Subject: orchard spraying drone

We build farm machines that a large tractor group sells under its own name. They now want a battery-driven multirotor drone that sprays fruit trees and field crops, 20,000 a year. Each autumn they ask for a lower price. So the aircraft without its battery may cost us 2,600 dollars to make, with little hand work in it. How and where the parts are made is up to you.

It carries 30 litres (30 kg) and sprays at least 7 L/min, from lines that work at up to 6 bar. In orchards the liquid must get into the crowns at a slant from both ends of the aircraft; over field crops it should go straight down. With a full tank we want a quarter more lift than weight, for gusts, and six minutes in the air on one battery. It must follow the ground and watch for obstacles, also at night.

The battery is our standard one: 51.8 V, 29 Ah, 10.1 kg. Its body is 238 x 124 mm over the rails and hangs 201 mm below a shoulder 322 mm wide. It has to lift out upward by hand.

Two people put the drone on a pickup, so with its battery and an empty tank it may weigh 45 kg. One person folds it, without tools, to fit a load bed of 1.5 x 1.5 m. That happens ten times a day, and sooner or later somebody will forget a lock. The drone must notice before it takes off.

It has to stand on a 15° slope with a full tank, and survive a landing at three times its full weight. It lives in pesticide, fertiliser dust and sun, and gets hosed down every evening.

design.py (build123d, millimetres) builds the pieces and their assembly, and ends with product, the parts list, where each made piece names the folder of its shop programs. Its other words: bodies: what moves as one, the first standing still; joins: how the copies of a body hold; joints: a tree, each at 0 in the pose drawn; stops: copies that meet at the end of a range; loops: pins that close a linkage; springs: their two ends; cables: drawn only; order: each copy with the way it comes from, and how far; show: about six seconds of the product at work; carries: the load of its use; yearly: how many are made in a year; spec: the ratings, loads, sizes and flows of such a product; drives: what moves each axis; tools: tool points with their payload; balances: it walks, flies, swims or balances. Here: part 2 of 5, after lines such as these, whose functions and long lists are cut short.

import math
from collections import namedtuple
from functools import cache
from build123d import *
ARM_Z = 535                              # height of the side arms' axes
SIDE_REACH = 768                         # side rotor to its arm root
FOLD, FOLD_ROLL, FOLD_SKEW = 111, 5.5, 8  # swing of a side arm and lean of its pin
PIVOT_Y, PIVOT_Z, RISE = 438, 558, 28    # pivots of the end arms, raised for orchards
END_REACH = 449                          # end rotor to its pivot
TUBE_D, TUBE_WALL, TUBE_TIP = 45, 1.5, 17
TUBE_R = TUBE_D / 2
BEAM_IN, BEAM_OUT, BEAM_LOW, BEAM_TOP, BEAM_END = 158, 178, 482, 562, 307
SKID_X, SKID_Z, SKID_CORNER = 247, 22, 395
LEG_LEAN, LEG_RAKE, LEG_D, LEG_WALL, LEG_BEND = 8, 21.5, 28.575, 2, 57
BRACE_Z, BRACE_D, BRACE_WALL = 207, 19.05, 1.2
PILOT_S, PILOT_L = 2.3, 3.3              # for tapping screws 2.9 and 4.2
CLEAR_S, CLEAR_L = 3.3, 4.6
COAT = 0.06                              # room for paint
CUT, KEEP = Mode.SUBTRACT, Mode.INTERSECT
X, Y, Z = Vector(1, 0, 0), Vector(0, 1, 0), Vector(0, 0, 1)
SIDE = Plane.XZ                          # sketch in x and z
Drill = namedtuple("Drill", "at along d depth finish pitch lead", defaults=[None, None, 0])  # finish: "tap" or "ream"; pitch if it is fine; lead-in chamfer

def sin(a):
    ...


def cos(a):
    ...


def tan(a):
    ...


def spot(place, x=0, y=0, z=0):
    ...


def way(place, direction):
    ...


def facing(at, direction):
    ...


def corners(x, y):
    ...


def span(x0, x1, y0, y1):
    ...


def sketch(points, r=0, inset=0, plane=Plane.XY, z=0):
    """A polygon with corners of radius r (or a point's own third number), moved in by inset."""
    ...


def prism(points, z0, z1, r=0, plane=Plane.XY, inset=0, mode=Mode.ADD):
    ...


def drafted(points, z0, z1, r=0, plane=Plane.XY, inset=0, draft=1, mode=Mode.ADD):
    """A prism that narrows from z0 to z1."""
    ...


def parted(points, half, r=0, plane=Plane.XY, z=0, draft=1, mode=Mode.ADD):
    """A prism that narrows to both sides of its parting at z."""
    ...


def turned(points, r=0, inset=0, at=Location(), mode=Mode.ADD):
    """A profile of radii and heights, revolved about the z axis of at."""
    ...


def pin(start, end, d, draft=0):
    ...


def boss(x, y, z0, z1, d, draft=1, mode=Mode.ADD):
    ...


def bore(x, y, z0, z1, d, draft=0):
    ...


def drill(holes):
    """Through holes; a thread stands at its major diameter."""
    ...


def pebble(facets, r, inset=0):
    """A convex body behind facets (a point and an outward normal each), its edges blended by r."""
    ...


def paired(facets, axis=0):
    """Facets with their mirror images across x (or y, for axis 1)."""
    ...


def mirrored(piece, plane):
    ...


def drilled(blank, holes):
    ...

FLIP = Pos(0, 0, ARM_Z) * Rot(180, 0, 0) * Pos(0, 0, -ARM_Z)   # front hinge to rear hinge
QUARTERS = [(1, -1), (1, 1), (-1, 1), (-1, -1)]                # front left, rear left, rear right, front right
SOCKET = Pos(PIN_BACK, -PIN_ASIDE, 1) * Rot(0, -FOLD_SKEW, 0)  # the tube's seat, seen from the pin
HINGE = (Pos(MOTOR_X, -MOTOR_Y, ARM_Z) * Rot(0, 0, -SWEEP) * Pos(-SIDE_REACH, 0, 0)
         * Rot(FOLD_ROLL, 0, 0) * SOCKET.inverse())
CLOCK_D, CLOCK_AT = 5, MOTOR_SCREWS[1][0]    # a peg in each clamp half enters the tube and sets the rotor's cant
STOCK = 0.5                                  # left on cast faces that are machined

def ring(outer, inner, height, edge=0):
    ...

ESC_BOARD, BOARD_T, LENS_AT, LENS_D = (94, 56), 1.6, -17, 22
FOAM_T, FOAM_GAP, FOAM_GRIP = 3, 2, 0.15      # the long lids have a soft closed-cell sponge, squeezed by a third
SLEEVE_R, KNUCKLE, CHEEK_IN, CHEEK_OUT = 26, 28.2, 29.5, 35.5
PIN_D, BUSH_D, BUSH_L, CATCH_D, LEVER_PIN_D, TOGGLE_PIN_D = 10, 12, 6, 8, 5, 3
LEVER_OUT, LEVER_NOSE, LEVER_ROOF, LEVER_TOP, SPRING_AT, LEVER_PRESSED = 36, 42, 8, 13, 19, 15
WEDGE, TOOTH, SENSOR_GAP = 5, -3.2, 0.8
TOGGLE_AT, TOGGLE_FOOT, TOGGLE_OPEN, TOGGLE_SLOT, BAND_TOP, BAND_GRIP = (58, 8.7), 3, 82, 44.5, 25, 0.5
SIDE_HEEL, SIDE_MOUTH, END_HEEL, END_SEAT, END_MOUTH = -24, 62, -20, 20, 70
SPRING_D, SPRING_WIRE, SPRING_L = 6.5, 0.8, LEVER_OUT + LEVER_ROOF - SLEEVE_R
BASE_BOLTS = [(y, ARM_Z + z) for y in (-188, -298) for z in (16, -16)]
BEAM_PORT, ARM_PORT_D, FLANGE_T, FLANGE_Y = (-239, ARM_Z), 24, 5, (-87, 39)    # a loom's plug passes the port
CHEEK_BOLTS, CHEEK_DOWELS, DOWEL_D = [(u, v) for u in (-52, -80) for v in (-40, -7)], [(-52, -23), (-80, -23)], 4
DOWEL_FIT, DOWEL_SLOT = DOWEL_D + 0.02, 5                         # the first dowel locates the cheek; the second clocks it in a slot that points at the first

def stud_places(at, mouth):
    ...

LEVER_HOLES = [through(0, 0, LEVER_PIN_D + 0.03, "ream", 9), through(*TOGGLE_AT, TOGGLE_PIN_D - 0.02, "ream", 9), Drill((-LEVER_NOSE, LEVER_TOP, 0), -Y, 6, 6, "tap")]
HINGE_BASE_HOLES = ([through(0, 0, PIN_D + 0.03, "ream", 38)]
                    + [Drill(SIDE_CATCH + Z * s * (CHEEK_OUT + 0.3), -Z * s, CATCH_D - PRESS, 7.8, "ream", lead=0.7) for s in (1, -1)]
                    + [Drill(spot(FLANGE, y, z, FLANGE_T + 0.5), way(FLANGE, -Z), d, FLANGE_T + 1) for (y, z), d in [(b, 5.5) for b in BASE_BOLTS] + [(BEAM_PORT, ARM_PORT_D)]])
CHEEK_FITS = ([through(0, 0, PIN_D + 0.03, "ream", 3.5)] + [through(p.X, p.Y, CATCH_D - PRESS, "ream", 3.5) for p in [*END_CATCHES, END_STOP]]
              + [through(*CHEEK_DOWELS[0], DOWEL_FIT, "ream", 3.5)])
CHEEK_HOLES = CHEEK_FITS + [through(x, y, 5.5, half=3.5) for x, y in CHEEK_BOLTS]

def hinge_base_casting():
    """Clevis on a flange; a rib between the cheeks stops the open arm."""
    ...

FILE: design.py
@cache
def make_hinge_base_left():
    return drilled(hinge_base_casting(), HINGE_BASE_HOLES)


def make_hinge_base_right():
    return mirrored(make_hinge_base_left(), Plane.XY)


def dowel_slot(z, lead=0):
    with BuildSketch(Plane.XY.offset(z)) as slot:
        with Locations(CHEEK_DOWELS[1]):
            SlotOverall(DOWEL_SLOT + 2 * lead, DOWEL_FIT + 2 * lead)
    return slot.sketch


def cheek_casting():
    half = (CHEEK_OUT - CHEEK_IN) / 2
    with BuildPart() as part:
        parted([(-87, -47), (0, -47), (34, -39), (37, -24), (23, -14), (25, 10, 22), (-6, 49, 10), (-36, 35, 10), (-41, 3), (-87, 2)], half, 6, draft=3)
        for s in (1, -1):
            for a in range(0, 360, 45):   # rosette
                drafted([(11, -2.4), (19, -5.4), (19, 5.4), (11, 2.4)], s * half, s, 1.5, Plane.XY.rotated((0, 0, a + 22.5)), draft=6, mode=CUT)
            bore(26, -30, s * half, s * (half - 1), 9, 10)
            for hole in CHEEK_FITS:       # lead-ins
                bore(*hole.at[:2], s * half, s * (half - 0.8), hole.d + 0.8, 45)
            loft([dowel_slot(s * half, 0.4), dowel_slot(s * (half - 0.8), -0.4)], ruled=True, mode=CUT)
    return part.part


def make_cheek():
    with BuildPart() as part:
        add(cheek_casting())
        drill(CHEEK_HOLES)
        extrude(dowel_slot(0), CHEEK_OUT - CHEEK_IN, both=True, mode=CUT)
    return part.part


def lever_channel():
    with BuildPart() as part:
        prism([(-56, -12), (-56, 7), (-22, LEVER_ROOF), (TOGGLE_SLOT, LEVER_ROOF), (TOGGLE_SLOT + 0.2, 16), (68, 16), (68, -12)], -6, 6)
        drafted(span(-70, 90, -4, 4), 12, -25, plane=SIDE, mode=KEEP)
        add(pin((SPRING_AT, LEVER_ROOF, 0), (SPRING_AT, LEVER_ROOF - 3, 0), 4.2, 8), mode=CUT)
    return part.part


def lever_moulding():
    """The ramp on its nose rides over the catch pin when the arm is opened."""
    n, (x, y), back = -LEVER_NOSE, TOGGLE_AT, LEVER_ROOF + 3
    flank = lambda s, high, r: (n + s * (CATCH_D / 2 / cos(WEDGE) - high * tan(WEDGE)), high, r)
    deep = CATCH_D / 2 + SENSOR_GAP
    with BuildPart() as part:
        parted([(-53.5, 10.5), (-49, LEVER_TOP), (-8, LEVER_TOP), (6, back), (47, back), (52, y + 4.2), (x + 4.2, y + 4.2, 4), (x + 4.2, y - 4.2, 4), (12, 1, 10),
                (4.5, -7, 4), (-6, -7, 4), (-12, 6.4, 3), (n + 11, 6.4), (n + 6.5, TOOTH, 1), flank(1, TOOTH, 0.6), flank(1, deep, 3.2), flank(-1, deep, 3.2), flank(-1, TOOTH, 0.6),
                (n - 7, TOOTH, 1), (-53.5, 5)], 8, 1.5, draft=0.5)
        add(lever_channel(), mode=CUT)
    return part.part


def make_lever():
    return drilled(lever_moulding(), LEVER_HOLES)


def make_toggle():
    """Shut, its foot stands past its pin, and its tab lies on the lever's back."""
    tab, foot = LEVER_ROOF + 3 - TOGGLE_AT[1], BAND_TOP - BAND_GRIP - LEVER_OUT - TOGGLE_AT[1]
    with BuildPart() as part:
        parted([(4, tab + 2.8, 4), (-17, tab + 2.8, 5), (-23, tab + 7, 1), (-24.5, tab + 4.8, 1), (-17.5, tab, 5), (-4, tab, 1),
                (TOGGLE_FOOT - 2.7, foot, 2.2), (TOGGLE_FOOT + 2.5, foot, 2.2)], 3.3, draft=2)
        for s in (1, -1):
            bore(0, 0, 0, s * 3.3, TOGGLE_PIN_D + 0.06, -1)
    return part.part


def make_lock_band():
    """Stretched on the tube; the toggle stands on its flat, which looks along y."""
    with BuildPart() as part:
        turned(span(TUBE_R - 0.3, TUBE_R + 1.5, -5, 5))
        prism([(-15, 17.5), (15, 17.5), (12.5, BAND_TOP, 2), (-12.5, BAND_TOP, 2)], -5, 5)
        bore(0, 0, -5, 5, TUBE_D - 0.6)
    return part.part


def make_lever_spring():
    return ring(SPRING_D, SPRING_D - 2 * SPRING_WIRE, SPRING_L)


PIN_R, PIN_L, PIN_HEAD, PIN_TAP, PIN_BORE = PIN_D / 2 - 0.01, 2 * CHEEK_OUT + 0.1, (16, 3), 13, 17


def pin_profile(r):
    (head, high), tip = PIN_HEAD, PIN_R - 0.6
    return [(0, -PIN_L), (tip, -PIN_L), (r, r - tip - PIN_L), (r, 0), (head / 2, 0), (head / 2, high - 0.8), (head / 2 - 0.8, high), (0, high)]


def make_hinge_pin():
    with BuildPart() as part:
        turned(pin_profile(PIN_R))
        turned([(0, 0), (3, 0), (3, PIN_TAP), (2.5, PIN_TAP), (2.5, PIN_BORE), (0, PIN_BORE + 1.5)], at=Pos(0, 0, -PIN_L), mode=CUT)
    return part.part


def make_bush():
    with BuildPart() as part:
        turned([(5.04, -BUSH_L), (BUSH_D / 2 - 0.4, -BUSH_L), (BUSH_D / 2 + 0.01, 0.5 - BUSH_L), (BUSH_D / 2 + 0.01, 0), (9, 0), (9, 1), (5.04, 1)])
    return part.part


SENSOR_L, SENSOR_HEAD, SENSOR_PLUG = LEVER_TOP - CATCH_D / 2 - SENSOR_GAP, 1.5, (4, 2.4, 7, 3.6)


def make_lock_sensor():
    """In the lever's nose, it sees the catch pin only while that is home in the notch"""
    with BuildPart() as part:
        turned([(0, -SENSOR_L), (3, -SENSOR_L), (3, 0), (4.5, 0), (4.5, SENSOR_HEAD, 0.8), (2, SENSOR_HEAD), (2, -1), (0, -1)])
    return part.part


def elbow_plug(nose_d, nose_l, d, high):
    """Its soft nose seals in the socket, home on z = 0."""
    with BuildPart() as part:
        turned([(0, -nose_l), (0.56 * nose_d, -nose_l), (0.56 * nose_d, 0), (d / 2, 0), (d / 2, high, 0.8), (0, high)])
        add(pin((0, 0, high / 2), (d, 0, high / 2), high - 0.8))
    return part.part


SIDE_TUBE, END_TUBE = SIDE_REACH + TUBE_TIP, END_REACH - END_SEAT + TUBE_TIP


def arm_tube(length, socket, cant):
    """Along x from its rotor."""
    seats = stud_places(Pos(TUBE_TIP - length, 0, 0) * Rot(-cant, 0, 0), socket) + [facing((CLOCK_AT, 0, s * TUBE_R), Z * s) for s in (1, -1)]
    with BuildPart() as part:
        turned(span(TUBE_R - TUBE_WALL, TUBE_R, TUBE_TIP - length, TUBE_TIP), at=Rot(0, 90, 0))
        drill([Drill(spot(p, z=1), way(p, -Z), CLOCK_D, 8) for p in seats])
    return part.part


def make_root_stud():
    with BuildPart() as part:
        turned([(0, -5), (CLOCK_D / 2 - 0.4, -5), (CLOCK_D / 2, -4.5), (CLOCK_D / 2, 0), (4.2, 0), (4.2, 1.2, 1), (0, 1.6)])
    return part.part


# ---------------------------------------------------------------- frame
LEG_BOLTS, LEG_BOLT_X = (174, 259), (BEAM_IN + BEAM_OUT) / 2
HOLDER = Pos(BEAM_OUT + COAT, -163, ARM_Z) * Rot(16, 0, 0)
HOLDERS = [HOLDER, FLIP * HOLDER] + [Plane((-h.position.X, h.position.Y, ARM_Z), x_dir=-X, z_dir=way(h, Z)).location for h in (FLIP * HOLDER, HOLDER)]
HOLDER_SCREWS = (10, -19)
GUIDE_Y, GUIDE_SCREWS, LATCH_Y, LATCH_SCREWS, LATCH_Z = 128, (-20, 20), -30, (-14, 14), ARM_Z
BOLT_Y, BOLT_Z, BOLT_THROW, BOLT_SCREWS = 116, (572, 580), 7, (-18, 18)     # the battery's latch on the left beam
SADDLE_Y, SADDLE_Z = (-62, 90), 510
COVER_WELLS = [(LEG_BOLT_X, -287), (58, -325)]
BEAM_WALL, BEAM_FLANGE, BEAM_BAND = 1.6, 2.5, 3.6     # both walls are thicker in a band that the screws of guides and latches tap
BASE_SLEEVE, LEG_SLEEVE = (8, 5.5, BEAM_OUT - BEAM_IN - BEAM_WALL), (10, 6.6, BEAM_TOP - BEAM_LOW - BEAM_FLANGE)   # keep the bolts from crushing the beam
BEAM_SECTION = span(-10, 10, BEAM_LOW, BEAM_TOP)
CELL_SIDE = [(10 - wall, z) for wall, z in ((BEAM_WALL, 504.5), (BEAM_WALL, ARM_Z - 7), (BEAM_BAND, ARM_Z - 3), (BEAM_BAND, ARM_Z + 3), (BEAM_WALL, ARM_Z + 7), (BEAM_WALL, BEAM_TOP - BEAM_FLANGE))]
BEAM_CELLS = [span(-10 + BEAM_WALL, 10 - BEAM_WALL, BEAM_LOW + BEAM_FLANGE, 503), CELL_SIDE + [(-x, z) for x, z in CELL_SIDE[::-1]]]


def beam_holes(side):
    """Holes of the left (1) or right (-1) beam, about its own middle."""
    outer, inner = side * 11, -side * 11
    holes = []
    for end, turn in ((1, Location()), (-1, FLIP)):
        holes += [Drill((x, end * y, z), along, d, 4) for y, z in BASE_BOLTS for x, along, d in ((outer, -X * side, 5.5), (inner, X * side, BASE_SLEEVE[0] + 0.2))]
        holes += [Drill((outer, end * BEAM_PORT[0], BEAM_PORT[1]), -X * side, ARM_PORT_D, 22)]
        holes += [Drill((0, end * y, z), along, d, 25) for y in LEG_BOLTS for z, along, d in ((BEAM_TOP + 1, -Z, 6.6), (BEAM_LOW - 1, Z, LEG_SLEEVE[0] + 0.2))]
        holes += [Drill((0, end * COVER_WELLS[0][1], BEAM_TOP + 1), -Z, PILOT_L, 6)]
        holes += [Drill((outer, p.Y, p.Z), -X * side, PILOT_L, 5) for p in (spot(turn * HOLDER, 0, 0, z) for z in HOLDER_SCREWS)]
    holes += [Drill((outer, LATCH_Y + y, LATCH_Z), -X * side, PILOT_L, 6) for y in LATCH_SCREWS]
    holes += [Drill((outer, y, SADDLE_Z), -X * side, PILOT_L, 5) for y in SADDLE_Y]
    holes += [Drill((0, BOLT_Y + y, BEAM_TOP + 1), -Z, PILOT_L, 6) for y in BOLT_SCREWS if side > 0]
    return holes + [Drill((inner, GUIDE_Y + y, ARM_Z), X * side, PILOT_L, 6) for y in GUIDE_SCREWS]


def beam(side):
    with BuildPart() as part:   # two-cell extrusion
        prism(BEAM_SECTION, -BEAM_END, BEAM_END, plane=SIDE)
        for cell in BEAM_CELLS:
            prism(cell, -BEAM_END, BEAM_END, plane=SIDE, mode=CUT)
        drill(beam_holes(side))
    return part.part


def make_beam_left():
    return beam(1)


def make_beam_right():
    return beam(-1)


BLOCK_LOW, BLOCK_WALL, BLOCK_WING, BLOCK_BACK, BLOCK_SHOULDER, BOOM_ROOT, BOOM_END = 507, 2.6, -179, -222, -306, -338, -394
BLOCK_STOCK, CAST_RIM, CUTTER, CHEEK_SEAT = 1.3, BEAM_TOP + STOCK, 19.05, -348
RIB_X, RIB_TOP, WING_SILL = 27, 533, 545
POWER_AT, POWER_Z, POWER_BOARD, POWER_SCREWS = -264, 537, (164, 62), corners(76, 25) + [(RIB_X, 3), (-RIB_X, 3)]
DECK_AT = -267
DECK_POSTS = [(x, DECK_AT + y) for x, y in corners(112, 26)]
LID_POSTS = [(s * x, y) for x, y in ((70, -228), (140, -185), (152, -284), (23.5, -372.5)) for s in (1, -1)]
PUMP_X, PUMP_Y, PUMP_Z, PUMP_FEET = 88, -272, 494, [(12, 24), (-12, -24)]
PUMPS = [Pos(s * PUMP_X, PUMP_Y, PUMP_Z) * Rot(180, 0, 0) for s in (1, -1)]
METER_Y, METER_PORT, METER_SCREWS = -349, 11, (-18, 18)
TRAY_WELLS = [(0, -374), (142, -246), (-142, -246)]
PILOT_DEEP, BLOCK_POSTS = 12.5, DECK_POSTS + [(s * COVER_WELLS[1][0], COVER_WELLS[1][1]) for s in (1, -1)]
BLOCK_STUDS = TRAY_WELLS + [tuple(spot(p, x, y))[:2] for p in PUMPS for x, y in PUMP_FEET] + [(x, METER_Y) for x in METER_SCREWS]
FLOOR_PORTS, BOOM_PORT = [(140.5, -206), (-140.5, -206), (0, -319)], Vector(0, BOOM_END, 547)
BLOCK_HOLES = ([Drill((s * (BEAM_IN + 2), y, z), -X * s, 5, 10.5, "tap") for s in (1, -1) for y, z in BASE_BOLTS]
               + [Drill((s * (BEAM_IN + 2), *BEAM_PORT), -X * s, ARM_PORT_D, 8) for s in (1, -1)]
               + [Drill((s * (CHEEK_IN + 2), -PIVOT_Y - u, PIVOT_Z + v), -X * s, 5, 10.5, "tap") for s in (1, -1) for u, v in CHEEK_BOLTS]
               + [Drill((-CHEEK_IN, -PIVOT_Y - u, PIVOT_Z + v), X, DOWEL_D - 0.02, 8.5, "ream", lead=0.5) for u, v in CHEEK_DOWELS]
               + [Drill(BOOM_PORT - Y, Y, ARM_PORT_D, 7)])


def block_plan(stock):
    half = [(123, BLOCK_BACK, 5), (123, BLOCK_WING, 4), (BEAM_IN + stock, BLOCK_WING, 4), (BEAM_IN + stock, BLOCK_SHOULDER, 4), 
            (CHEEK_IN + stock, BOOM_ROOT, 1.5), (CHEEK_IN + stock, BOOM_END, 4)]
    return half + [(-x, y, r) for x, y, r in half[::-1]]


@cache
def block_casting():
    """Ribbed tray that ties the beams and carries an end arm on its boom. Its lid and bushes seal it"""
    floor = BLOCK_LOW + BLOCK_WALL
    with BuildPart() as part:
        drafted(block_plan(BLOCK_STOCK), CAST_RIM, BLOCK_LOW)
        drafted(block_plan(0), CAST_RIM, floor, inset=BLOCK_WALL, mode=CUT)
        drafted(span(-CHEEK_IN + 1, CHEEK_IN - 1, -304.5, -301), floor - 1, RIB_TOP)
        for s in (1, -1):
            rib = [(BOOM_ROOT - 3, BLOCK_LOW), (BOOM_ROOT - 3, 556), (-325, 556, 20), (-294, RIB_TOP, 20), (BLOCK_BACK, RIB_TOP), (BLOCK_BACK, BLOCK_LOW)]
            web = drafted(span(s * (RIB_X - 2.6), s * (RIB_X + 2.6), BOOM_ROOT - 2, BLOCK_BACK - 1), floor - 1, 557, draft=0.8, mode=Mode.PRIVATE)
            add(web & prism(rib, -40, 40, plane=Plane.YZ, mode=Mode.PRIVATE))   # takes the boom's moment to the back wall
            sill = [(s * 112, BLOCK_LOW), (s * 112, BEAM_TOP - 1), (s * 125, BEAM_TOP - 1, 2), (s * 128, WING_SILL, 8), (s * 157, WING_SILL), (s * 157, BLOCK_LOW)]
            web = drafted(span(s * 114, s * 156.5, BLOCK_BACK - 4.6, BLOCK_BACK), floor - 1, BEAM_TOP, draft=0.6, mode=Mode.PRIVATE)
            add(web & prism(sill, 215, 230, plane=SIDE, mode=Mode.PRIVATE))     # carries the back wall on to the beam
            for y0, y1 in ((BASE_BOLTS[0][0] - 5.5, BLOCK_WING - 1.2), (BLOCK_SHOULDER + 0.8, BASE_BOLTS[2][0] + 5.5)):
                drafted(span(s * 150.4, s * 156.5, y0, y1), floor - 1, BEAM_TOP - 4, draft=0.6)
            for u in {u for u, v in CHEEK_BOLTS}:
                front, back = max(-PIVOT_Y - u - 7, BOOM_END + 1.3), -PIVOT_Y - u + 5.5
                drafted([(s * (CHEEK_IN - 7.6), front, 0), (s * (CHEEK_IN - 1.6), front, 0), (s * (CHEEK_IN - 1.3), back), (s * (CHEEK_IN - 7.6), back)], floor - 1, BEAM_TOP - 4, 1.5, draft=0.6)
        for x, y in POWER_SCREWS:
            boss(x, POWER_AT + y, floor - 1, POWER_Z, 7.6, 1)
            bore(x, POWER_AT + y, POWER_Z, POWER_Z - 9, PILOT_S + 0.15, 1)
        for x, y in BLOCK_POSTS + LID_POSTS:
            drafted(span(x - 4.6, x + 4.6, y - 4.6, y + 4.6), floor - 1, CAST_RIM, 3, draft=0.6)
            bore(x, y, CAST_RIM, BEAM_TOP - PILOT_DEEP, PILOT_L + 0.2, 1)
            bore(x, y, BLOCK_LOW, BLOCK_LOW + PILOT_DEEP, PILOT_L + 0.2, 1)
        for x, y in BLOCK_STUDS:
            boss(x, y, floor - 1, BLOCK_LOW + PILOT_DEEP + 2, 8.8, 2)
            bore(x, y, BLOCK_LOW, BLOCK_LOW + PILOT_DEEP, PILOT_L + 0.2, 1)
        for x, y in FLOOR_PORTS:
            bore(x, y, floor + 1, BLOCK_LOW - 1, ARM_PORT_D, 3)
        drafted(block_plan(BLOCK_STOCK), CAST_RIM, BLOCK_LOW, mode=KEEP)
    return part.part


def make_end_block():
    with BuildPart() as part:
        add(block_casting())
        split(bisect_by=Plane.XY.offset(BEAM_TOP), keep=Keep.BOTTOM)   # rim and posts are milled flat for the lid's seal
        for s in (1, -1):   # milled faces for the beams and the cheeks
            prism(span(s * BEAM_IN, s * 170, -320, -170), BLOCK_LOW - 1, BEAM_TOP + 1, mode=CUT)
            prism(span(s * CHEEK_IN, s * (CHEEK_IN + CUTTER), -400, CHEEK_SEAT), BLOCK_LOW - 1, BEAM_TOP + 1, mode=CUT)
            bore(s * (CHEEK_IN + CUTTER / 2), CHEEK_SEAT, BLOCK_LOW - 1, BEAM_TOP + 1, CUTTER)
        drill(BLOCK_HOLES)
    return part.part


def folded_tube():
    """Where the folded rear arm's axis passes its holder."""
    arm = HOLDER.inverse() * FLIP * HINGE * Rot(0, 0, FOLD) * SOCKET
    along = way(arm, X)
    return arm.position - along * (arm.position.Y / along.Y)


CRADLE, JAW, GRIP = folded_tube(), TUBE_R + 3.35, 0.45     # the jaws' half gap; the pads' squeeze
HOLDER_HOLES = [Drill((5, 0, z), -X, CLEAR_L, 6) for z in HOLDER_SCREWS]


def holder_moulding():
    x, z, r = CRADLE.X, CRADLE.Z, TUBE_R + 0.35
    back = [(20, -30, 10), (x - 33, z + 42, 14), (x - 14, z + 30.5, 12)]
    belly = [(x - 26, z - 31, 12), (0, -48, 10)]
    cradle = [(x + 10, z + JAW), (x - r, z + JAW, r - 0.5), (x - r, z - JAW, r - 0.5), (x + 10, z - JAW)]
    with BuildPart() as part:
        parted([(0, 18), (4, 18), (4, -25, 2), *back, (x + 10, z + 30), *cradle, (x + 10, z - 30), *belly], 8, 1.5, SIDE)
        for s in (1, -1):
            pocket = drafted([(0, -25), *back, (x - 6, z + 30.3), (x - 6, z - 30.4), *belly], s * 8, s * 1.5, 0, SIDE, 2.8, 2, Mode.PRIVATE)
            add(pocket - drafted(cradle, s * 1.5, s * 8, 0, SIDE, -3, 2, Mode.PRIVATE), mode=CUT)
    return part.part


def make_holder_pad():
    with BuildPart() as part:
        prism(span(-0.5, 4.5, -6, 6), 0, JAW - TUBE_R + GRIP, 1)
    return part.part


def make_holder():
    return drilled(holder_moulding(), HOLDER_HOLES)


MAIN_AT, LINKS_AT, TRUNK_AT = (186, 490), [(164.5, 474.5), (176.3, 474.5)], (186.4, 477.5)     # x and z of the hose, the two power links and the trunk
SADDLE_HOLES = [Drill((BEAM_OUT + 4, 0, SADDLE_Z), -X, CLEAR_L, 5)]


def saddle_moulding():
    """Holds them along a beam, each behind a narrower mouth"""
    face, low = BEAM_OUT + COAT, BEAM_LOW - COAT
    with BuildPart() as part:
        parted([(face, 516), (face + 3, 516), (face + 3, 497.5), (190.5, 497.5, 3), (190.5, 474.5), (183.2, 474.5), (183.2, 470), (157.4, 470), (157.4, low), (face, low, 0)],
               5, 0.8, SIDE, draft=0.6)
        for (x, z), d, mouth in ((MAIN_AT, 10.4, X), *[(at, 10.2, -Z) for at in LINKS_AT], (TRUNK_AT, 4.4, -Z)):
            add([pin((x, -6, z), (x, 6, z), d), Plane((x, 0, z), x_dir=Y, z_dir=mouth).location * prism(corners(6, 0.39 * d), 0, 8, mode=Mode.PRIVATE)], mode=CUT)
        add(pin((181.6, -6, 481.5), (181.6, 6, 481.5), 3.4), mode=CUT)
    return part.part


def make_cable_saddle():
    return drilled(saddle_moulding(), SADDLE_HOLES)


# ---------------------------------------------------------------- landing gear
HOOP = Pos(SKID_X, 0, SKID_Z) * Rot(0, -LEG_LEAN, 0)     # the left hoop lies in its own y and z
LEG_UP = Vector(0, -sin(LEG_RAKE), cos(LEG_RAKE))        # its rear leg
SOCKET_DEEP, SOCKET_L, SOCKET_SCREW, SOCKET_T, GROOVE_DEEP = 18, 56, 40, 8.4, 3.8
COMPASS_ENDS = (SOCKET_DEEP + 4, 220)                    # down the front right leg, far from the supply's currents


def leg_at(z):
    """On the rear leg's axis at a height, in the hoop's frame."""
    return Vector(0, SKID_CORNER, 0) + LEG_UP * ((z - SKID_Z) / cos(LEG_LEAN) / LEG_UP.Z)


LEG_TOP = leg_at(BEAM_LOW) - LEG_UP * SOCKET_DEEP
HOOP_HOLES = [Drill((LEG_D / 2 + 1, s * p.Y, p.Z), -X, PILOT_L, 6) for p in [leg_at(BEAM_LOW) - LEG_UP * SOCKET_SCREW] for s in (1, -1)]
LEG_HEAD, LEG_DOWN, LEG_OUT = spot(HOOP, *leg_at(BEAM_LOW)), way(HOOP, -LEG_UP), way(HOOP, X)
SOCKET_HOLES = ([Drill((LEG_BOLT_X - LEG_HEAD.X, y - LEG_HEAD.Y, 1), -Z, 6, SOCKET_T + 2, "tap") for y in LEG_BOLTS]
                + [Drill(LEG_DOWN * SOCKET_SCREW + LEG_OUT * 19, -LEG_OUT, CLEAR_L, 7)])
KNEE = spot(HOOP, *leg_at(BRACE_Z))
INWARD = Vector(-KNEE.X, -KNEE.Y, 0).normalized()
TEE_ANGLE, BRACE_ANGLE = INWARD.get_angle(-LEG_DOWN), INWARD.get_angle(-Y)
BRACE_GAP = (21, 17)                                     # a brace's ends from the leg and from the crossing
BRACE_L = round(math.hypot(KNEE.X, KNEE.Y) - sum(BRACE_GAP))
TEE_SCREWS, TEE_GAP, TEE_HIGH = [(-20.5, 33), (-20.5, -33), (20.5, 35), (20.5, -33)], 0.5, 6.5
PEG_AT, PEG_HOLE = 17, 6                                 # pegs in tee and cross enter a brace this far from its ends
BRACE_HOLES = [Drill(v * -11 + Z * z, v, PEG_HOLE, 22) for v, z in ((X, PEG_AT), (Y, BRACE_L - PEG_AT))]
CROSS_SCREWS, CROSS_HIGH = [(24, 0), (0, 30), (-24, 0), (0, -30)], 13


def make_hoop():
    with BuildPart() as part:
        with BuildLine() as path:
            FilletPolyline((0, -LEG_TOP.Y, LEG_TOP.Z), (0, -SKID_CORNER, 0), (0, SKID_CORNER, 0), LEG_TOP, radius=LEG_BEND)
        with BuildSketch(Plane(path.wire() @ 0, z_dir=path.wire() % 0)):
            Circle(LEG_D / 2)
            Circle(LEG_D / 2 - LEG_WALL, mode=CUT)
        sweep(path=path.wire())
        drill(HOOP_HOLES)
    return part.part


def lead_groove():
    """Lets the compass's lead out under the beam"""
    plan = span(-34, -8, -2.3, 2.3)
    return loft([sketch(plan), Pos(LEG_DOWN * (-GROOVE_DEEP / LEG_DOWN.Z)) * sketch(plan, inset=0.3)], ruled=True, mode=Mode.PRIVATE)


@cache
def socket_casting():
    """About the point where the rear left leg's axis meets the beam's underside."""
    plan = [(x - LEG_HEAD.X, y - LEG_HEAD.Y) for x, y in ((BEAM_IN, 164), (180, 164), (204, 196), (204, 236), (180, 270), (BEAM_IN, 270))]
    with BuildPart() as part:
        add(pin(LEG_DOWN * -10, LEG_DOWN * SOCKET_L, 37.6, 1))
        split(bisect_by=Plane.XY.offset(-1), keep=Keep.BOTTOM)
        loft([sketch(plan, 6), Pos(LEG_DOWN * (-SOCKET_T / LEG_DOWN.Z)) * sketch(plan, 6, 0.15)], ruled=True)
        add([pin(LEG_DOWN * SOCKET_DEEP, LEG_DOWN * SOCKET_L, LEG_D + 0.1, -0.55), pin(LEG_DOWN * SOCKET_DEEP, LEG_DOWN * -10, 26, 1), lead_groove()], mode=CUT)
    return part.part


@cache
def make_leg_socket_a():
    return drilled(socket_casting(), SOCKET_HOLES)


def make_leg_socket_b():
    return mirrored(make_leg_socket_a(), Plane.XZ)


def make_compass():
    """Along z down its leg. The sensor is potted in its foot."""
    r, (top, end) = LEG_D / 2 - LEG_WALL + 0.02, COMPASS_ENDS
    with BuildPart() as part:
        turned([(0, top), (r, top), (r, top + 26), (4, top + 28), (4, end - 28), (r - 0.2, end - 26), (r - 0.2, end - 2), (r - 2, end), (0, end)])
        add(pin((r + 1, 0, SOCKET_SCREW), (7, 0, SOCKET_SCREW), 4.3), mode=CUT)
    return part.part


def peg(at, d):
    boss(at.X, at.Y, BRACE_D / 2 + 0.6, BRACE_D / 2 - 2, d, 3)


def tee_grooves():
    branch = Vector(sin(TEE_ANGLE), cos(TEE_ANGLE))
    return [pin((0, -70, 0), (0, 70, 0), LEG_D), pin((0, 0, 0), branch * 90, BRACE_D)]


def tee_half(hole):
    """Leg along y, brace toward x."""
    branch = Vector(sin(TEE_ANGLE), cos(TEE_ANGLE))
    end, aside = branch * 52, Z.cross(branch) * 30
    with BuildPart() as part:
        add([pin((0, -45, 0), (0, 45, 0), LEG_D + 5), pin((0, 0, 0), branch * 60, BRACE_D + 5)])
        drafted([(-30, -41), (30, -41), tuple(end - aside)[:2], tuple(end + aside)[:2], (25, 42), (-30, 42)], TEE_GAP, 20, draft=2, mode=KEEP)
        for x, y in TEE_SCREWS:
            boss(x, y, TEE_GAP, TEE_HIGH, 8.4, 3)
            drafted(span(x, x * 0.7, y - 2, y + 2), TEE_GAP, TEE_HIGH - 1.5, draft=3)
            bore(x, y, 0, TEE_HIGH, hole)
        add(tee_grooves(), mode=CUT)
        peg(branch * (BRACE_GAP[0] + PEG_AT), PEG_HOLE - 0.4)
    return part.part


def make_tee_front():
    return tee_half(CLEAR_S)


def make_tee_back():
    return mirrored(tee_half(PILOT_S), Plane.XY)


def cross_grooves():
    return [pin(v * -80, v * 80, BRACE_D) for v in (Vector(s * sin(BRACE_ANGLE), cos(BRACE_ANGLE)) for s in (1, -1))]

def make_brace_cross():
    with BuildPart() as part:
        add([pin(v * -60, v * 60, BRACE_D + 5) for v in (Vector(s * sin(BRACE_ANGLE), cos(BRACE_ANGLE)) for s in (1, -1))])
        boss(0, 0, TEE_GAP, 20, 96, 2, KEEP)
        boss(0, 0, TEE_GAP, 3, 74, 3)
        for x, y in CROSS_SCREWS:
            boss(x, y, 2, CROSS_HIGH, 8.8)
            bore(x, y, CROSS_HIGH, TEE_GAP, 4.8, 1)
        add(cross_grooves(), mode=CUT)
        reach = math.hypot(KNEE.X, KNEE.Y) - BRACE_GAP[0] - BRACE_L + PEG_AT
        for sx, sy in QUARTERS:   # thinner, since the tees roll the braces a little
            peg(Vector(sx * sin(BRACE_ANGLE), sy * cos(BRACE_ANGLE)) * reach, 3.5)
    return part.part


def make_brace():
    return drilled(ring(BRACE_D, BRACE_D - 2 * BRACE_WALL, BRACE_L), BRACE_HOLES)


TIES, LEG_CLIP_Z, RADAR_LEAD = [(3, 46), (3, 128), (3, 272), (1, 46)], 362, 3     # which brace, how far along


def make_cable_tie():
    r = BRACE_D / 2
    with BuildPart() as part:   # x points up
        turned(span(r, r + 1.2, -2.4, 2.4))
        prism(span(r, r + RADAR_LEAD + 1.6, -3, 3), -2.4, 2.4)
        prism(span(-r - 6, -r - 0.5, -3.5, 3.5), -3, 3, 1)
        bore(r + RADAR_LEAD / 2 + 0.3, 0, -3, 3, RADAR_LEAD + 0.2)
    return part.part


def make_leg_clip():
    r = LEG_D / 2
    with BuildPart() as part:
        turned(span(r, r + 2, -5, 5))
        prism(span(r + 0.5, r + 14, -3.5, 3.5), -4, 4, 2)
        prism(span(-r - 9, -r - 0.5, -3, 3), -4, 4, 2)
        bore(r + 10.5, 0, -5, 5, RADAR_LEAD + 1.2)
    return part.part


def make_foot():
    r = LEG_D / 2 - 0.4
    with BuildPart() as part:
        turned([(r, -23), (SKID_Z - 1, -23, 3), (SKID_Z, 0, 0), (SKID_Z - 1, 23, 3), (r, 23)])
    return part.part


RADAR_Z, RADOME_D, RADOME_SEAT, RADOME_H = BRACE_Z - CROSS_HIGH, 73, 68, 95


def make_radar_base():
    with BuildPart() as part:
        turned([(0, 0), (RADOME_D / 2, 0), (RADOME_D / 2, -4), (RADOME_SEAT / 2, -4), (RADOME_SEAT / 2 - 0.1, -13), (18, -13), (18, -24), (3, -24), (3, -34), (0, -34)])
        for x, y in CROSS_SCREWS:
            bore(x, y, 0, -11, 4)
    return part.part


def make_radar_scanner():
    with BuildPart() as part:
        turned([(3.05, -24.1), (12, -24.1), (12, -37), (0, -37), (0, -34.1), (3.05, -34.1)])
        prism(corners(27, 4), -36, -86)
    return part.part


def make_radome():
    r, seat = RADOME_D / 2, RADOME_SEAT / 2 + 0.03
    with BuildPart() as part:
        turned([(0, -RADOME_H), (r - 1.2, -RADOME_H, 4), (r, -4), (seat + 0.1, -4), (seat - 1.1, 2 - RADOME_H, 2), (0, 2 - RADOME_H)])
    return part.part


# ---------------------------------------------------------------- tank
TANK_WALL, TANK_TOP, NECK_D, NECK_TILT = 2, 693, 108, 35     # 30 L leave 1.6 L free under the neck's lip
NECK_PITCH, THREAD_Z, THREAD_TURNS, THREAD_DEEP, THREAD_PLAY, THREAD_CREST, THREAD_FLANK = 6, -14.5, 1.8, 2.5, 0.6, 2, 15
THREAD_DENT = (0.6, 0.8)                                   # the blown wall follows the thread so deep and wide
TANK_SEAM = -33                                            # where its mould parts
NECK = Pos(160, 16, 725) * Rot(0, NECK_TILT, 0)            # the neck's mouth
LEDGE = ((216, 0, 593), (0.75, 0, 1))                      # the face that a latch holds down
SIDE_PANELS = [(153.5, -120, 34, 372, 600), (155, -74, 18, 408, 604), (156.5, -41, -25, 366, 608)]
KEY_X, KEY_HALF, KEY_LOW = (184, 208), 17, 548.5           # a lug under each shoulder stands between its latch's cheeks
TANK_BODIES = [   # belly, shoulders, the neck's seat, sump, bulge into the nose, side panels and ribs, ledges
    (paired([((152, 0, 0), X), ((0, -160, 0), -Y), ((0, 74, 0), Y), ((0, 0, 301), -Z), ((0, 0, 620), Z)]), 18),
    (paired([((215, 0, 0), X), ((0, -163, 0), -Y), ((0, 89, 0), Y), ((0, 0, BEAM_TOP), -Z), ((0, 0, TANK_TOP), Z), ((165, -163, 0), (1, -1, 0)),
             ((215, 0, 654), (0.6, 0, 0.8)), ((0, -163, 666), (0, -0.6, 0.8)), ((0, 67, BEAM_TOP), (0, 1, -1)), ((0, -153, BEAM_TOP), (0, -1, -1)),
             ((215, TANK_SEAM, 658), (1, -0.08, 0.2)), ((215, TANK_SEAM, 658), (1, 0.08, 0.2))]), 13),
    ([((215, 0, 654), (0.6, 0, 0.8)), ((48, 0, TANK_TOP), (-0.77, 0, 0.64)), ((62, 75, TANK_TOP), (-0.6, 0.55, 0.58)), ((62, -43, TANK_TOP), (-0.6, -0.55, 0.58)),
      ((0, -92, TANK_TOP), (0, -0.72, 0.7)), ((0, 89, 0), Y), ((0, 0, 646), -Z), ((200, 0, 0), X), ((0, -110, 0), -Y)], 13),
    (paired([((0, 0, 277), -Z), ((0, 0, 340), Z), ((28, 0, 277), (0.55, 0, -1)), ((0, -134, 0), -Y), ((0, 10, 277), (0, 0.6, -1)), ((110, 0, 0), X), ((0, 66, 0), Y),
             ((40, -134, 301), (0.45, -0.6, -0.66))]), 12),
    (paired([((121, -179, 0), (0.8, -0.6, 0)), ((0, -217, 0), -Y), ((0, -110, 0), Y), ((146, 0, 0), X), ((0, -160, 436), (0, -0.6, -0.8)), ((0, -163, 600), (0, -0.6, 0.8))]), 12),
    *[(paired([((x, 0, 0), X), ((x, y0, 0), (1, -0.5, 0)), ((x, y1, 0), (1, 0.5, 0)), ((x, 0, z), (1, 0, -0.4)), ((0, y0 - 22, 0), -Y), ((0, y1 + 22, 0), Y),
               ((0, 0, z - 30), -Z), ((0, 0, top), Z)]), 5) for x, y0, y1, z, top in SIDE_PANELS],
    (paired([((221, 0, 0), X), LEDGE, ((221, 0, 583), (1, 0, -0.8)), ((221, LATCH_Y - 26, 0), (1, -0.6, 0)), ((221, LATCH_Y + 26, 0), (1, 0.6, 0)),
             ((0, 0, 566), -Z), ((0, 0, 620), Z), ((0, -100, 0), -Y), ((0, 40, 0), Y)]), 6)]
TANK_GROOVE = paired([((0, -134, 0), Y), ((50, -134, 0), (1, 0.9, 0)), ((0, -260, 0), -Y), ((0, 0, 200), -Z), ((0, -134, 440), (0, 0.6, 1))])
TANK_RIBS = [[((0, -141, 0), -Y), ((x - 4, -141, 0), (-1, -0.6, 0)), ((x + 4, -141, 0), (1, -0.6, 0)), ((0, -141, 372), (0, -0.8, -1)), ((0, -122, 0), Y), ((0, 0, 470), Z)]
             for x in (22, -22)]                                # beside the hose
TANK_TONGUE = [((218, 0, 0), X), ((218, -38, 634), (1, -0.35, -0.5)), ((218, -8, 634), (1, 0.5, -0.5)), ((218, 0, 634), (1, 0, -0.6)), ((214, 0, 654), (0.6, 0, 0.8)),
               ((196, 0, 0), -X), ((0, -100, 0), -Y), ((0, 60, 0), Y)]   # the neck's seat runs down the shoulder in a V
LEVEL_MARKS, MARK_Y = (416, 467), (28, 52)
PORTS = [facing((0, -134, 303), -Y), Pos(-45, -90, TANK_TOP)]   # outlet, level gauge
PORT_D, PORT_HIGH = 22, 9
TANK_HOLES = [Drill(spot(p, z=1), way(p, -Z), PORT_D, 6) for p in PORTS]


def thread(crest, width, z, turns, inset=0):
    """A trapezoid wound up from height z: the neck's ridge, the dent behind it, or the lid's groove."""
    foot = NECK_D / 2 - inset - 0.4
    half = width / 2 + (crest - foot) * tan(THREAD_FLANK)
    helix = Helix(NECK_PITCH, NECK_PITCH * turns, foot, center=(0, 0, z), mode=Mode.PRIVATE)
    return Solid.sweep(sketch([(foot, z - half), (crest, z - width / 2), (crest, z + width / 2), (foot, z + half)], plane=SIDE), helix, is_frenet=True)


def key_facets(s):
    ends = [((0, LATCH_Y + side * KEY_HALF, 0), Y * side) for side in (1, -1)]
    return ends + [((s * x, 0, 0), X * s * side) for x, side in zip(KEY_X, (-1, 1))] + [((0, 0, KEY_LOW), -Z), ((0, 0, 590), Z)]


@cache
def tank_skin(inset):
    with BuildPart() as part:
        for facets, r in TANK_BODIES:
            add(pebble(facets, r, inset))
        for s in (1, -1):
            add(pebble(key_facets(s), 5, inset))
            fillet(part.edges(Select.NEW), 1.5 + inset)
        lift = inset * tan(22.5)   # haunches under the shoulders
        loft([sketch(span(-x, x, -157, 71), 17, inset, z=z + lift) for x, z in ((148, 552.5), (168, 572.5))], ruled=True)
        add(pebble(TANK_GROOVE, 10, -inset), mode=CUT)
        fillet(part.edges(Select.NEW), 4 - inset)
        add([pebble(facets, 4, inset) for facets in TANK_RIBS])
        fillet(part.edges(Select.NEW), 1.5 + inset)
        add(pebble(TANK_TONGUE, 6, inset))
        for z in LEVEL_MARKS:
            for s in (1, -1):
                drafted(span(*MARK_Y, z - 3, z + 3), s * (151.5 - inset), s * (153 - inset), plane=Plane.YZ, inset=lift, draft=45)
        r, dip = NECK_D / 2 - inset, inset / 3
        turned([(0, 0), (r, 0), (r, -17 - dip), (r + 9.5, -27 - dip), (r + 9.5, -31), (0, -31)], at=NECK)
        deep, wide = THREAD_DENT if inset else (THREAD_DEEP, THREAD_CREST)
        add(NECK * thread(r + deep, wide, THREAD_Z, THREAD_TURNS, inset))
    return part.part


def tank_blank():
    with BuildPart() as part:
        add(tank_skin(0))
        add(tank_skin(TANK_WALL), mode=CUT)
    return part.part


def make_tank():
    return drilled(tank_blank(), TANK_HOLES)


PORT_HOLES = [Drill((0, 0, PORT_HIGH), -Z, 16, PORT_HIGH + 3, "tap", 1.5)]


def port_moulding():
    r = PORT_D / 2 - 0.05
    with BuildPart() as part:   # spin-welded socket
        turned([(7.1, -3), (r, -3), (r, 0), (19, 0), (18.8, 3), (11.4, 3), (11.2, PORT_HIGH), (6.9, PORT_HIGH)])
    return part.part


def make_tank_port():
    return drilled(port_moulding(), PORT_HOLES)


def make_outlet():
    """Strainer elbow with its hose tail."""
    with BuildPart() as part:
        turned([(0, -30), (7, -30), (7, -10), (8, -10), (8, 0), (17, 0), (17, 18, 4), (0, 18)])
        add(pin((0, 0, 9), (0, 30, 9), 10))
    return part.part


GAUGE_LEAD = Vector(0, -18, 16)


def make_level_gauge():
    with BuildPart() as part:
        turned([(0, -401), (4, -401), (4, -10), (8, -10), (8, 0), (25, 0), (25, -8), (28, -8), (28, 0.5, 0.8), (26, 0.5), (26, 5, 2), (14, 6), (14, 23, 2), (0, 23)])
        with PolarLocations(28, 12):   # grip ribs round its skirt
            add(pin((0, 0, -8), (0, 0, -0.5), 4.5))
        add(pin((0, 0, GAUGE_LEAD.Z), GAUGE_LEAD, 8))   # the lead's gland
    return part.part


BASKET_Z, BASKET_T, LID_GAP, VENT_D = 0.85, 1.2, 4.5, 8     # the lid squeezes its O-ring on the basket, and the basket a gasket on the neck


def make_basket():
    r = NECK_D / 2 - TANK_WALL - 0.6
    with BuildPart() as part:
        turned([(0, -50), (r - 8, -50, 4), (r, 0), (NECK_D / 2 - 0.3, 0), (NECK_D / 2 - 0.4, BASKET_T), (r - 1.5, BASKET_T), (r - 9.3, -48.5, 2.5), (0, -48.5)])
        for y in range(-30, 31, 6):
            half = math.sqrt(37 ** 2 - y ** 2)
            for s in (1, -1):
                prism(span(s * 2, s * half, y - 1, y + 1), -51, -48, mode=CUT)
    return part.part


LID_R, LID_SKIRT, LID_BORE, LID_RELIEF = 65, -17, NECK_D / 2 + THREAD_PLAY, (-4.5, 2)
LID_ROOT, LID_GROOVE, LID_LEAD = LID_BORE + THREAD_DEEP, 2.4, 1.5
LID_THREAD_Z = THREAD_Z + 0.3                  # drawn tight, the groove bears on the ridge's lower flank


def lid_moulding():
    r, rim = NECK_D / 2, LID_R
    with BuildPart() as part:
        turned([(0, 10.7), (31, 10.5), (32.5, 9.3), (42, 9.2), (45, 7.4), (rim - 4, 7, 6), (rim, -8), (rim + 0.4, -20), (rim - 2, -20), (rim - 2.4, -8), (rim - 4, 1), (r + 5.3, 1), (r + 5, LID_SKIRT - LID_LEAD),
                (LID_ROOT + 0.2, LID_SKIRT - LID_LEAD), (LID_BORE + 0.1, LID_SKIRT), (LID_BORE - 0.1, LID_GAP), (r - 3.85, LID_GAP), (r - 3.9, LID_GAP - 2.1), (r - 5.6, LID_GAP - 2.1), (r - 5.8, LID_GAP + 0.3),
                (44, LID_GAP + 0.5), (41, 6.8), (32, 6.9), (30.5, 8), (0, 8.2)])
        for a in range(0, 360, 60):   # grip lugs
            turn = Plane.XY.rotated((0, 0, a))
            drafted(span(rim - 1.6, rim + 2, -2, 2), -20, -2, 1, turn)
            drafted(span(rim - 18, rim - 6, -1.6, 1.6), 6, 12, 1, turn, draft=4)
        bore(0, 0, 6, 11, VENT_D)
    return part.part


def make_tank_lid():
    with BuildPart() as part:
        add(lid_moulding())
        turned(span(LID_BORE - 1, LID_ROOT + 0.3, *LID_RELIEF), mode=CUT)
        for turn in (-1, 0, 1):
            add(thread(LID_ROOT, LID_GROOVE, LID_THREAD_Z + turn * NECK_PITCH, 1), mode=CUT)
    return part.part


def make_lid_vent():
    """Lets air in as the pumps draw; it stands on z = 0."""
    r = VENT_D / 2
    with BuildPart() as part:
        turned([(1.5, -11), (2.5, -11), (r + 0.6, -3.2), (r + 0.6, -2.5), (r + 0.2, -2.5), (r + 0.2, 0), (7, 0), (7, 1.2, 0.8), (2.5, 1.5), (2.5, -4)])
    return part.part


LATCH_WALL, LATCH_FLOOR = 3.6, KEY_LOW - LATCH_Z - 1.5
LATCH_HOLES = [Drill((LATCH_WALL + 0.5, y, 0), -X, CLEAR_L, 5) for y in LATCH_SCREWS]


def latch_inside():
    """Its outline toward the tank, from the hook's tip down to the top of the cheeks."""
    (x, _, z), (slope, _, _), cheek = Vector(LEDGE[0]) - Vector(BEAM_OUT, 0, LATCH_Z), LEDGE[1], BEAM_TOP - LATCH_Z - 1
    return [(x + 2, z + 3), (x, z), (x + 5.4, z - 5.4 * slope), (x + 5.4, cheek), (0, cheek - 0.6, 0)]


def lug_pocket():
    half, out = KEY_HALF + 0.6, latch_inside()[2][0]
    return drafted(span(-half, half, LATCH_FLOOR, BEAM_TOP - LATCH_Z + 3), 0, out, 1.5, Plane.YZ, draft=0.6, mode=Mode.PRIVATE)


def latch_moulding():
    """Holds the tank down by its ledge, and fore and aft by its lug; about its screws on the beam's face."""
    (out, knee), wall = latch_inside()[2], LATCH_WALL
    half = KEY_HALF + 0.6 + wall
    with BuildPart() as part:
        prism([(0, -8, 0), (wall, -7.9), (wall, LATCH_FLOOR - wall, 3), (out + wall, LATCH_FLOOR - wall + 0.6, 4), (out + wall, knee + 2, 3), *latch_inside()], -30, 30, 0.8, SIDE)
        drafted(span(-half, half, -20, 80), -1, out + wall + 1, plane=Plane.YZ, draft=0.6, mode=KEEP)
        add(lug_pocket(), mode=CUT)
    return part.part


def make_tank_latch():
    return drilled(latch_moulding(), LATCH_HOLES)


# ---------------------------------------------------------------- covers and trays
SHELL = 2.4
ANTENNAS, UP_RADAR, PLATEAU_Z, PAD_TOP = [(149, -255), (-149, -255)], (0, -304), 622, 618
STUDS = [(x, y, PAD_TOP) for x, y in ANTENNAS] + [(*UP_RADAR, PLATEAU_Z)]
STUD_L, STUD_PLUG = 10, (5, 6, 9, 8)
NOSE_FACETS = paired([((0, -428, 468), (0, -1, 0.04)), ((45, -428, 468), (0.17, -1, 0.04)), ((198, -402, 468), (1, -0.26, 0.03)), ((216, 0, 468), (1, 0, 0.03)),
                      ((213, -240, 560), (1, 0.42, 0.05)), ((0, -166, 560), (0, 1, 0.04)), ((45, -425, 556), (0.1, -0.62, 0.8)),
                      ((196, -400, 551), (0.68, -0.3, 0.72)), ((213, -300, 581), (0.62, -0.05, 0.78)), ((0, -350, 603), (0, -0.12, 1)), ((0, 0, 612), Z),
                      ((170, -170, 592), (0.2, 0.4, 1)), ((0, 0, 400), -Z)])
HUMP_FACETS = paired([((0, -431, 468), (0, -1, 0.045)), ((50, -430, 468), (1, -0.15, 0.04)), ((0, -425, 616), (0, 0.15, 1)), ((0, -394, 611.5), (0, 0.55, 1)),
                      ((0, -300, 468), (0, 1, 0.04)), ((0, 0, 410), -Z)])
PLATEAU_FACETS = paired([((0, 0, PLATEAU_Z), Z), ((92, -300, PLATEAU_Z), (1, -0.1, 1.1)), ((60, -336, PLATEAU_Z), (0.45, -0.6, 1.1)), ((0, -331, PLATEAU_Z), (0, -0.6, 1.1)),
                         ((0, -215, PLATEAU_Z), (0, 0.6, 1)), ((0, 0, 550), -Z), ((135, 0, 600), (1, 0, 0.05)), ((0, -392, 600), (0, -1, 0.05)), ((0, -180, 600), (0, 1, 0.05))])
NOSE_SCOOP = [((60, -422, 505), (-0.215, 1, -0.05)), ((120, -412, 503), (-0.08, 0.5, -1)), ((64, -420, 505), (-1, 0.6, -0.1)), ((168, -400, 505), (1, 0.6, -0.35)),
              ((0, -520, 0), -Y), ((0, 0, 700), Z)]
NOSE_CHANNEL = paired([((0, -424, 500), (0, 1, -0.05)), ((33, -424, 500), (1, 0.4, -0.03)), ((0, -424, 494), (0, 0.8, -1)), ((0, -500, 0), -Y), ((0, 0, 700), Z)])
NOSE_SEAM = [(-470, 468), (-404, 468), (-320, 496)]       # y and z of the joint between cover and tray
SLOT_X, SLOT_TOP, CHIN_TOP = 39.5, 608, 506                # open below: the cover lifts off with the arm in place
CHIN_HOSE = (-32, 502)                                     # x and z of the front arm's hose, beside the way of the arm's root
NOSE_TRAY = paired([((0, -427.5, 468), (0, -1, -1)), ((45, -427.5, 468), (0.17, -1, -1)), ((197.5, -402, 468), (1, -0.06, -0.62)), ((215, -330, 491), (1, 0.03, -0.55)),
                    ((205, -300, 470), (0.76, 0.65, -0.05)), ((0, -224, 470), (0, 1, -0.05)), ((0, 0, 440), -Z), ((0, 0, 540), Z)])
NOSE_CAMERA = facing((0, -413.5, 454), (0, -1, -1))
TAIL_SEAM, TAIL_FROM = 505, 312
TAIL_FACETS = paired([((0, -392, TAIL_SEAM), (0, -1, 0.05)), ((60, -392, TAIL_SEAM), (0.25, -1, 0.05)), ((208, 0, TAIL_SEAM), (1, 0, 0.04)), ((190, -360, TAIL_SEAM), (1, -0.5, 0.04)),
                      ((0, -262, TAIL_SEAM), (0, 1, 0.04)), ((0, 0, 590), Z), ((60, -390, 562), (0.15, -0.6, 0.8)), ((205, -300, 580), (0.5, -0.1, 0.85)), ((0, 0, 440), -Z)])
TAIL_TRAY = paired([((0, -392, TAIL_SEAM), (0, -1, -1)), ((60, -392, TAIL_SEAM), (0.25, -1, -1)), ((208, 0, TAIL_SEAM), (1, 0, -0.8)), ((190, -360, TAIL_SEAM), (1, -0.5, -0.9)),
                    ((0, -TAIL_FROM, TAIL_SEAM), (0, 1, -0.04)), ((0, 0, 474), -Z), ((0, 0, 530), Z)])
TAIL_CAMERA = facing((0, -377, 490), (0, -1, -1))
CAMERA_SCREWS = (-30, 30)
LID_Z, LID_T = BEAM_TOP + FOAM_GAP, 2.5                    # the end blocks' lids; the covers stand on them and on the beams
WELL_POINTS = [(s * x, y, z) for (x, y), z in zip(COVER_WELLS, (BEAM_TOP, LID_Z + LID_T)) for s in (1, -1)]


def level(place):
    """The same place, with its x across the aircraft."""
    return Plane(place.position, x_dir=X, z_dir=way(place, Z)).location


NOSE_CAMERA, TAIL_CAMERA, PORTS[0] = level(NOSE_CAMERA), level(TAIL_CAMERA), level(PORTS[0])


def camera_holes(place):
    return [Drill(spot(place, x, 0, 1), way(place, -Z), d, SHELL + 2) for x, d in [(x, CLEAR_S) for x in CAMERA_SCREWS] + [(14, 7)]]


def well(x, y, z0, z1):
    """A screw well from its foot at z0: its body and its hollow."""
    floor = z0 + math.copysign(3, z1 - z0)
    return pin((x, y, z0), (x, y, z1), 13.4, -1), [pin((x, y, floor), (x, y, z1), 9, -1), pin((x, y, z0), (x, y, z1), CLEAR_L)]


def under(line):
    """All that lies below a line in y and z."""
    return prism([(line[0][0], 300), *line, (line[-1][0], 300)], -300, 300, plane=Plane.YZ, mode=Mode.PRIVATE)


@cache
def nose_skin(inset):
    with BuildPart() as part:
        add(pebble(NOSE_FACETS, 11, inset))
        scoop = pebble(NOSE_SCOOP, 4, -inset)
        add([scoop, scoop.mirror(Plane.YZ)], mode=CUT)
        add([pebble(HUMP_FACETS, 9, inset), pebble(PLATEAU_FACETS, 8, inset)])
        add(pebble(NOSE_CHANNEL, 4, -inset), mode=CUT)
        for x, y in ANTENNAS:
            turned([(0, 580), (36 - inset, 580), (36 - inset, 596 - inset / 2), (21 - inset / 3, PAD_TOP - inset), (0, PAD_TOP - inset)], at=Pos(x, y, 0))
    return part.part


def nose_notches():
    """Open below: the seam, the side hinges, and the back toward the tank."""
    return [under(NOSE_SEAM + [(-317.5, 577), (-190, 589), (-175, 602), (-120, 602)])]


def nose_slot():
    return drafted(span(-SLOT_X - 2, SLOT_X + 2, -470, -396), 460, SLOT_TOP, 3, draft=0.7, mode=Mode.PRIVATE)


def lever_slot():
    return drafted(span(-13, 13, -450, -378), 640, 596, 4, mode=Mode.PRIVATE)


STUD_HOLES = [Drill(at, -Z, 12, 10, "tap", 1.5) for at in STUDS]


@cache
def nose_moulding():
    wells = [well(*foot, 640) for foot in WELL_POINTS]
    with BuildPart() as part:
        add(nose_skin(0))
        add(nose_skin(SHELL) - [w[0] for w in wells] - [pin((x, y, z), (x, y, z - 10), 17, 1) for x, y, z in STUDS], mode=CUT)
        add(nose_notches() + [nose_slot(), lever_slot()] + [hollow for w in wells for hollow in w[1]], mode=CUT)
        for x, y, z in STUDS:
            bore(x, y, z, z - 10, 10.3, 1)
        for s in (1, -1):       # vents
            prism([(s * 91, -342), (s * 100, -342), (s * 109, -262), (s * 100, -262)], 600, 630, 3.5, mode=CUT)
    return part.part


def make_nose_cover():
    return drilled(nose_moulding(), STUD_HOLES)


CHIN_SEAT = (-427.5 + SHELL * math.sqrt(2), NOSE_SEAM[0][1])     # y and z of the tray's inner face at the seam


def chin_bounds():
    return drafted(span(-SLOT_X - 1, SLOT_X + 1, 450, CHIN_TOP), 414, 440, plane=SIDE, draft=1.5, mode=Mode.PRIVATE)


def make_chin():
    """Shuts the slot under the front arm; its tongue is glued into the tray."""
    y, z = CHIN_SEAT
    over_tongue = prism([(-440, z + 2.6), (y + 1, z + 2.2), (y + 13, z - 9.8), (-400, z - 9.8), (-400, 520), (-440, 520)], -50, 50, plane=Plane.YZ, mode=Mode.PRIVATE)
    with BuildPart() as part:
        add(nose_skin(0) & chin_bounds())
        add([nose_skin(SHELL) & over_tongue, under([(-440, z + 0.2), (y + 0.25, z - 0.2), (y + 7.05, z - 7), (y + 12, z - 2), (-400, z - 2)])], mode=CUT)
        drafted(span(CHIN_HOSE[0] - 5.5, CHIN_HOSE[0] + 5.5, CHIN_HOSE[1] - 5.5, CHIN_TOP + 10), 440, 414, 5, SIDE, mode=CUT)
    return part.part


def nose_tray_rim():
    return under([(y, z - 0.4) for y, z in NOSE_SEAM] + [(-316, 470), (-190, 470)])


def tray_moulding(facets, rim, points):
    wells = [well(x, y, BLOCK_LOW, 430) for x, y in points]
    with BuildPart() as part:
        add(pebble(facets, 6))
        add(pebble(facets, 6, SHELL), mode=CUT)
        add(rim, mode=KEEP)
        inside = pebble(facets, 6, SHELL / 2)
        add([w[0] & inside for w in wells])
        add([hollow for w in wells for hollow in w[1]], mode=CUT)
    return part.part


NOSE_TRAY_HOLES = camera_holes(NOSE_CAMERA) + [Drill((0, -222, 456), -Y, 16, 8)]
TAIL_TRAY_WELLS = [(s * COVER_WELLS[1][0], COVER_WELLS[1][1]) for s in (1, -1)]


def make_nose_tray():
    return drilled(tray_moulding(NOSE_TRAY, nose_tray_rim(), TRAY_WELLS), NOSE_TRAY_HOLES)


def tail_tray_rim():
    return under([(-450, TAIL_SEAM - 0.4), (-250, TAIL_SEAM - 0.4)])


def make_tail_tray():
    return drilled(tray_moulding(TAIL_TRAY, tail_tray_rim(), TAIL_TRAY_WELLS), camera_holes(TAIL_CAMERA))


def tail_notches():
    return [under([(-450, TAIL_SEAM), (-318, TAIL_SEAM), (-315.5, 579), (-220, 579)]),
            drafted(span(-42, 42, -440, -340), 480, 568, 4, mode=Mode.PRIVATE)]


def make_tail_cover():
    """Built like the nose, toward -y, and turned about. Mostly"""
    wells = [well(*foot, 620) for foot in WELL_POINTS]
    with BuildPart() as part:
        add(pebble(TAIL_FACETS, 10))
        add(pebble(TAIL_FACETS, 10, SHELL), mode=CUT)
        add(tail_notches(), mode=CUT)
        inside = pebble(TAIL_FACETS, 10, SHELL / 2)
        add([w[0] & inside for w in wells])
        add([hollow for w in wells for hollow in w[1]], mode=CUT)
        prism(span(-40, 40, -440, -378), 560, 600, 4, mode=CUT)
    return part.part


def make_camera():
    """Camera between two searchlights; its back lies on z = 0."""
    with BuildPart() as part:
        drafted(corners(37, 13), 0, 9, 5, draft=8)
        for x, d, high in ((0, 17, 18), (21, 15, 13), (-21, 15, 13)):
            boss(x, 0, 8, high, d, 5)
            bore(x, 0, high, high - 2, d - 5)
        for x in CAMERA_SCREWS:
            bore(x, 0, 0, 7, 3)
    return part.part


def stud_puck(d, high):
    """Screwed into the cover on the bench; its socket is in the stud."""
    with BuildPart() as part:
        turned([(0, -3), (2.5, -3), (2.5, -STUD_L), (6, -STUD_L), (6, 0), (d / 2, 0), (d / 2 - high / 16, high, 2), (0, high)])
    return part.part


# ---------------------------------------------------------------- electronics and battery
DECK_T, MODULE_Z, SPRAY_X, RADIO_X, RADIO_SCREWS = 2.5, 569, -76, 76, (26, -26)
FLIGHT_BOARD, FLIGHT_SCREWS, SPRAY_BOARD, SPRAY_SCREWS = (84, 54), corners(37, 22), (64, 50), corners(27, 20)
DAMPER_D, DAMPER_RIM = 4.3, 2                 # the flight board floats in rubber
HOOD_TOP, REAR_HOOD_TOP, HOOD_PORT, BREATHER = 596, 577, (0, -245), (-95, -285)
LID_LIPS, LID_GROOVES, LID_RIB = (-1.5, 4.2), (-0.2, 2.8), 9     # the edges of a lid's lips and groove, inward from the block's outline
BATTERY_PLAN, BATTERY_LOW, BATTERY_TOP, BATTERY_RAILS = span(-112, 112, 93, 217), 372, 598, (GUIDE_Y, 200)
SOCKET_Y, SOCKET_TOP, SHOULDER, SOCKET_PLAN, SOCKET_SEAL = -DECK_POSTS[0][1], 580, BEAM_IN + 3, span(-55, 55, -10, 17), 4
CONTACTS, CONTACT_Y, CONTACT_LOW, FUNNEL = (-44, -31, -18, -5, 5, 18, 31, 44), (-5, 12), 567, 1.6     # three blades a pole; the middle two are CAN high and low
RAIL_X, RAIL_HALF, RAIL_LOW, BATTERY_LEAD = (104, 119), 7, BATTERY_LOW - 11, (12, 18)     # rails and body run out below over this length, at this angle

# Terminals and sockets on the boards; each pole has three terminals
POWER_IN, TERMINAL_TOP, TERMINAL_HOLE = [(x, -9) for x in (19, 32.3, 45.6)], 546, 5.5
TERMINAL_H, BAR_T, BAR_HALF, LUG_T, SPRING_WASHER = TERMINAL_TOP - POWER_Z - BOARD_T, 1.9, 6, 2, (11, 5.3, 1.2)   # DIN 6796, pressed flat
TERMINAL_PINS, TERMINAL_PIN_HOLE = [(4.435 * i, 4.435 * j) for i in (-1, 0, 1) for j in (-1, 0, 1)], 1.85     # Wuerth REDCUBE 74650195
LINK_Z, LUG_L, LUG_ASIDE = 556, 30, 17         # the links' height; the far lug is turned past the other pole
POWER_ARMS, ARM_TURNS = [(82, 8), (-82, 8), (0, -31)], (0, 180, -90)     # the mouths of the arms' sockets
POLE_PITCH, POLE_BACK, POLE_HOLE, POLE_Z, LOOM_PLUG_L = 10.9, 24.6, 3.8, 5.4, 16     # a socket's tails from its mouth, and its contacts over the board
POWER_BUS, POWER_PUMPS = [(78.5, -10), (-78.5, -10), (-18, -19.2)], [(62, -26.5), (-62, -26.5)]
POWER_FLIGHT, POWER_CAMERA, POWER_UNITS, POWER_COMPASS = (22, -26.5), (42, -26.5), [(x, -26.5) for x in (-19.5, -33.5, -47.5)], (-65, -11)
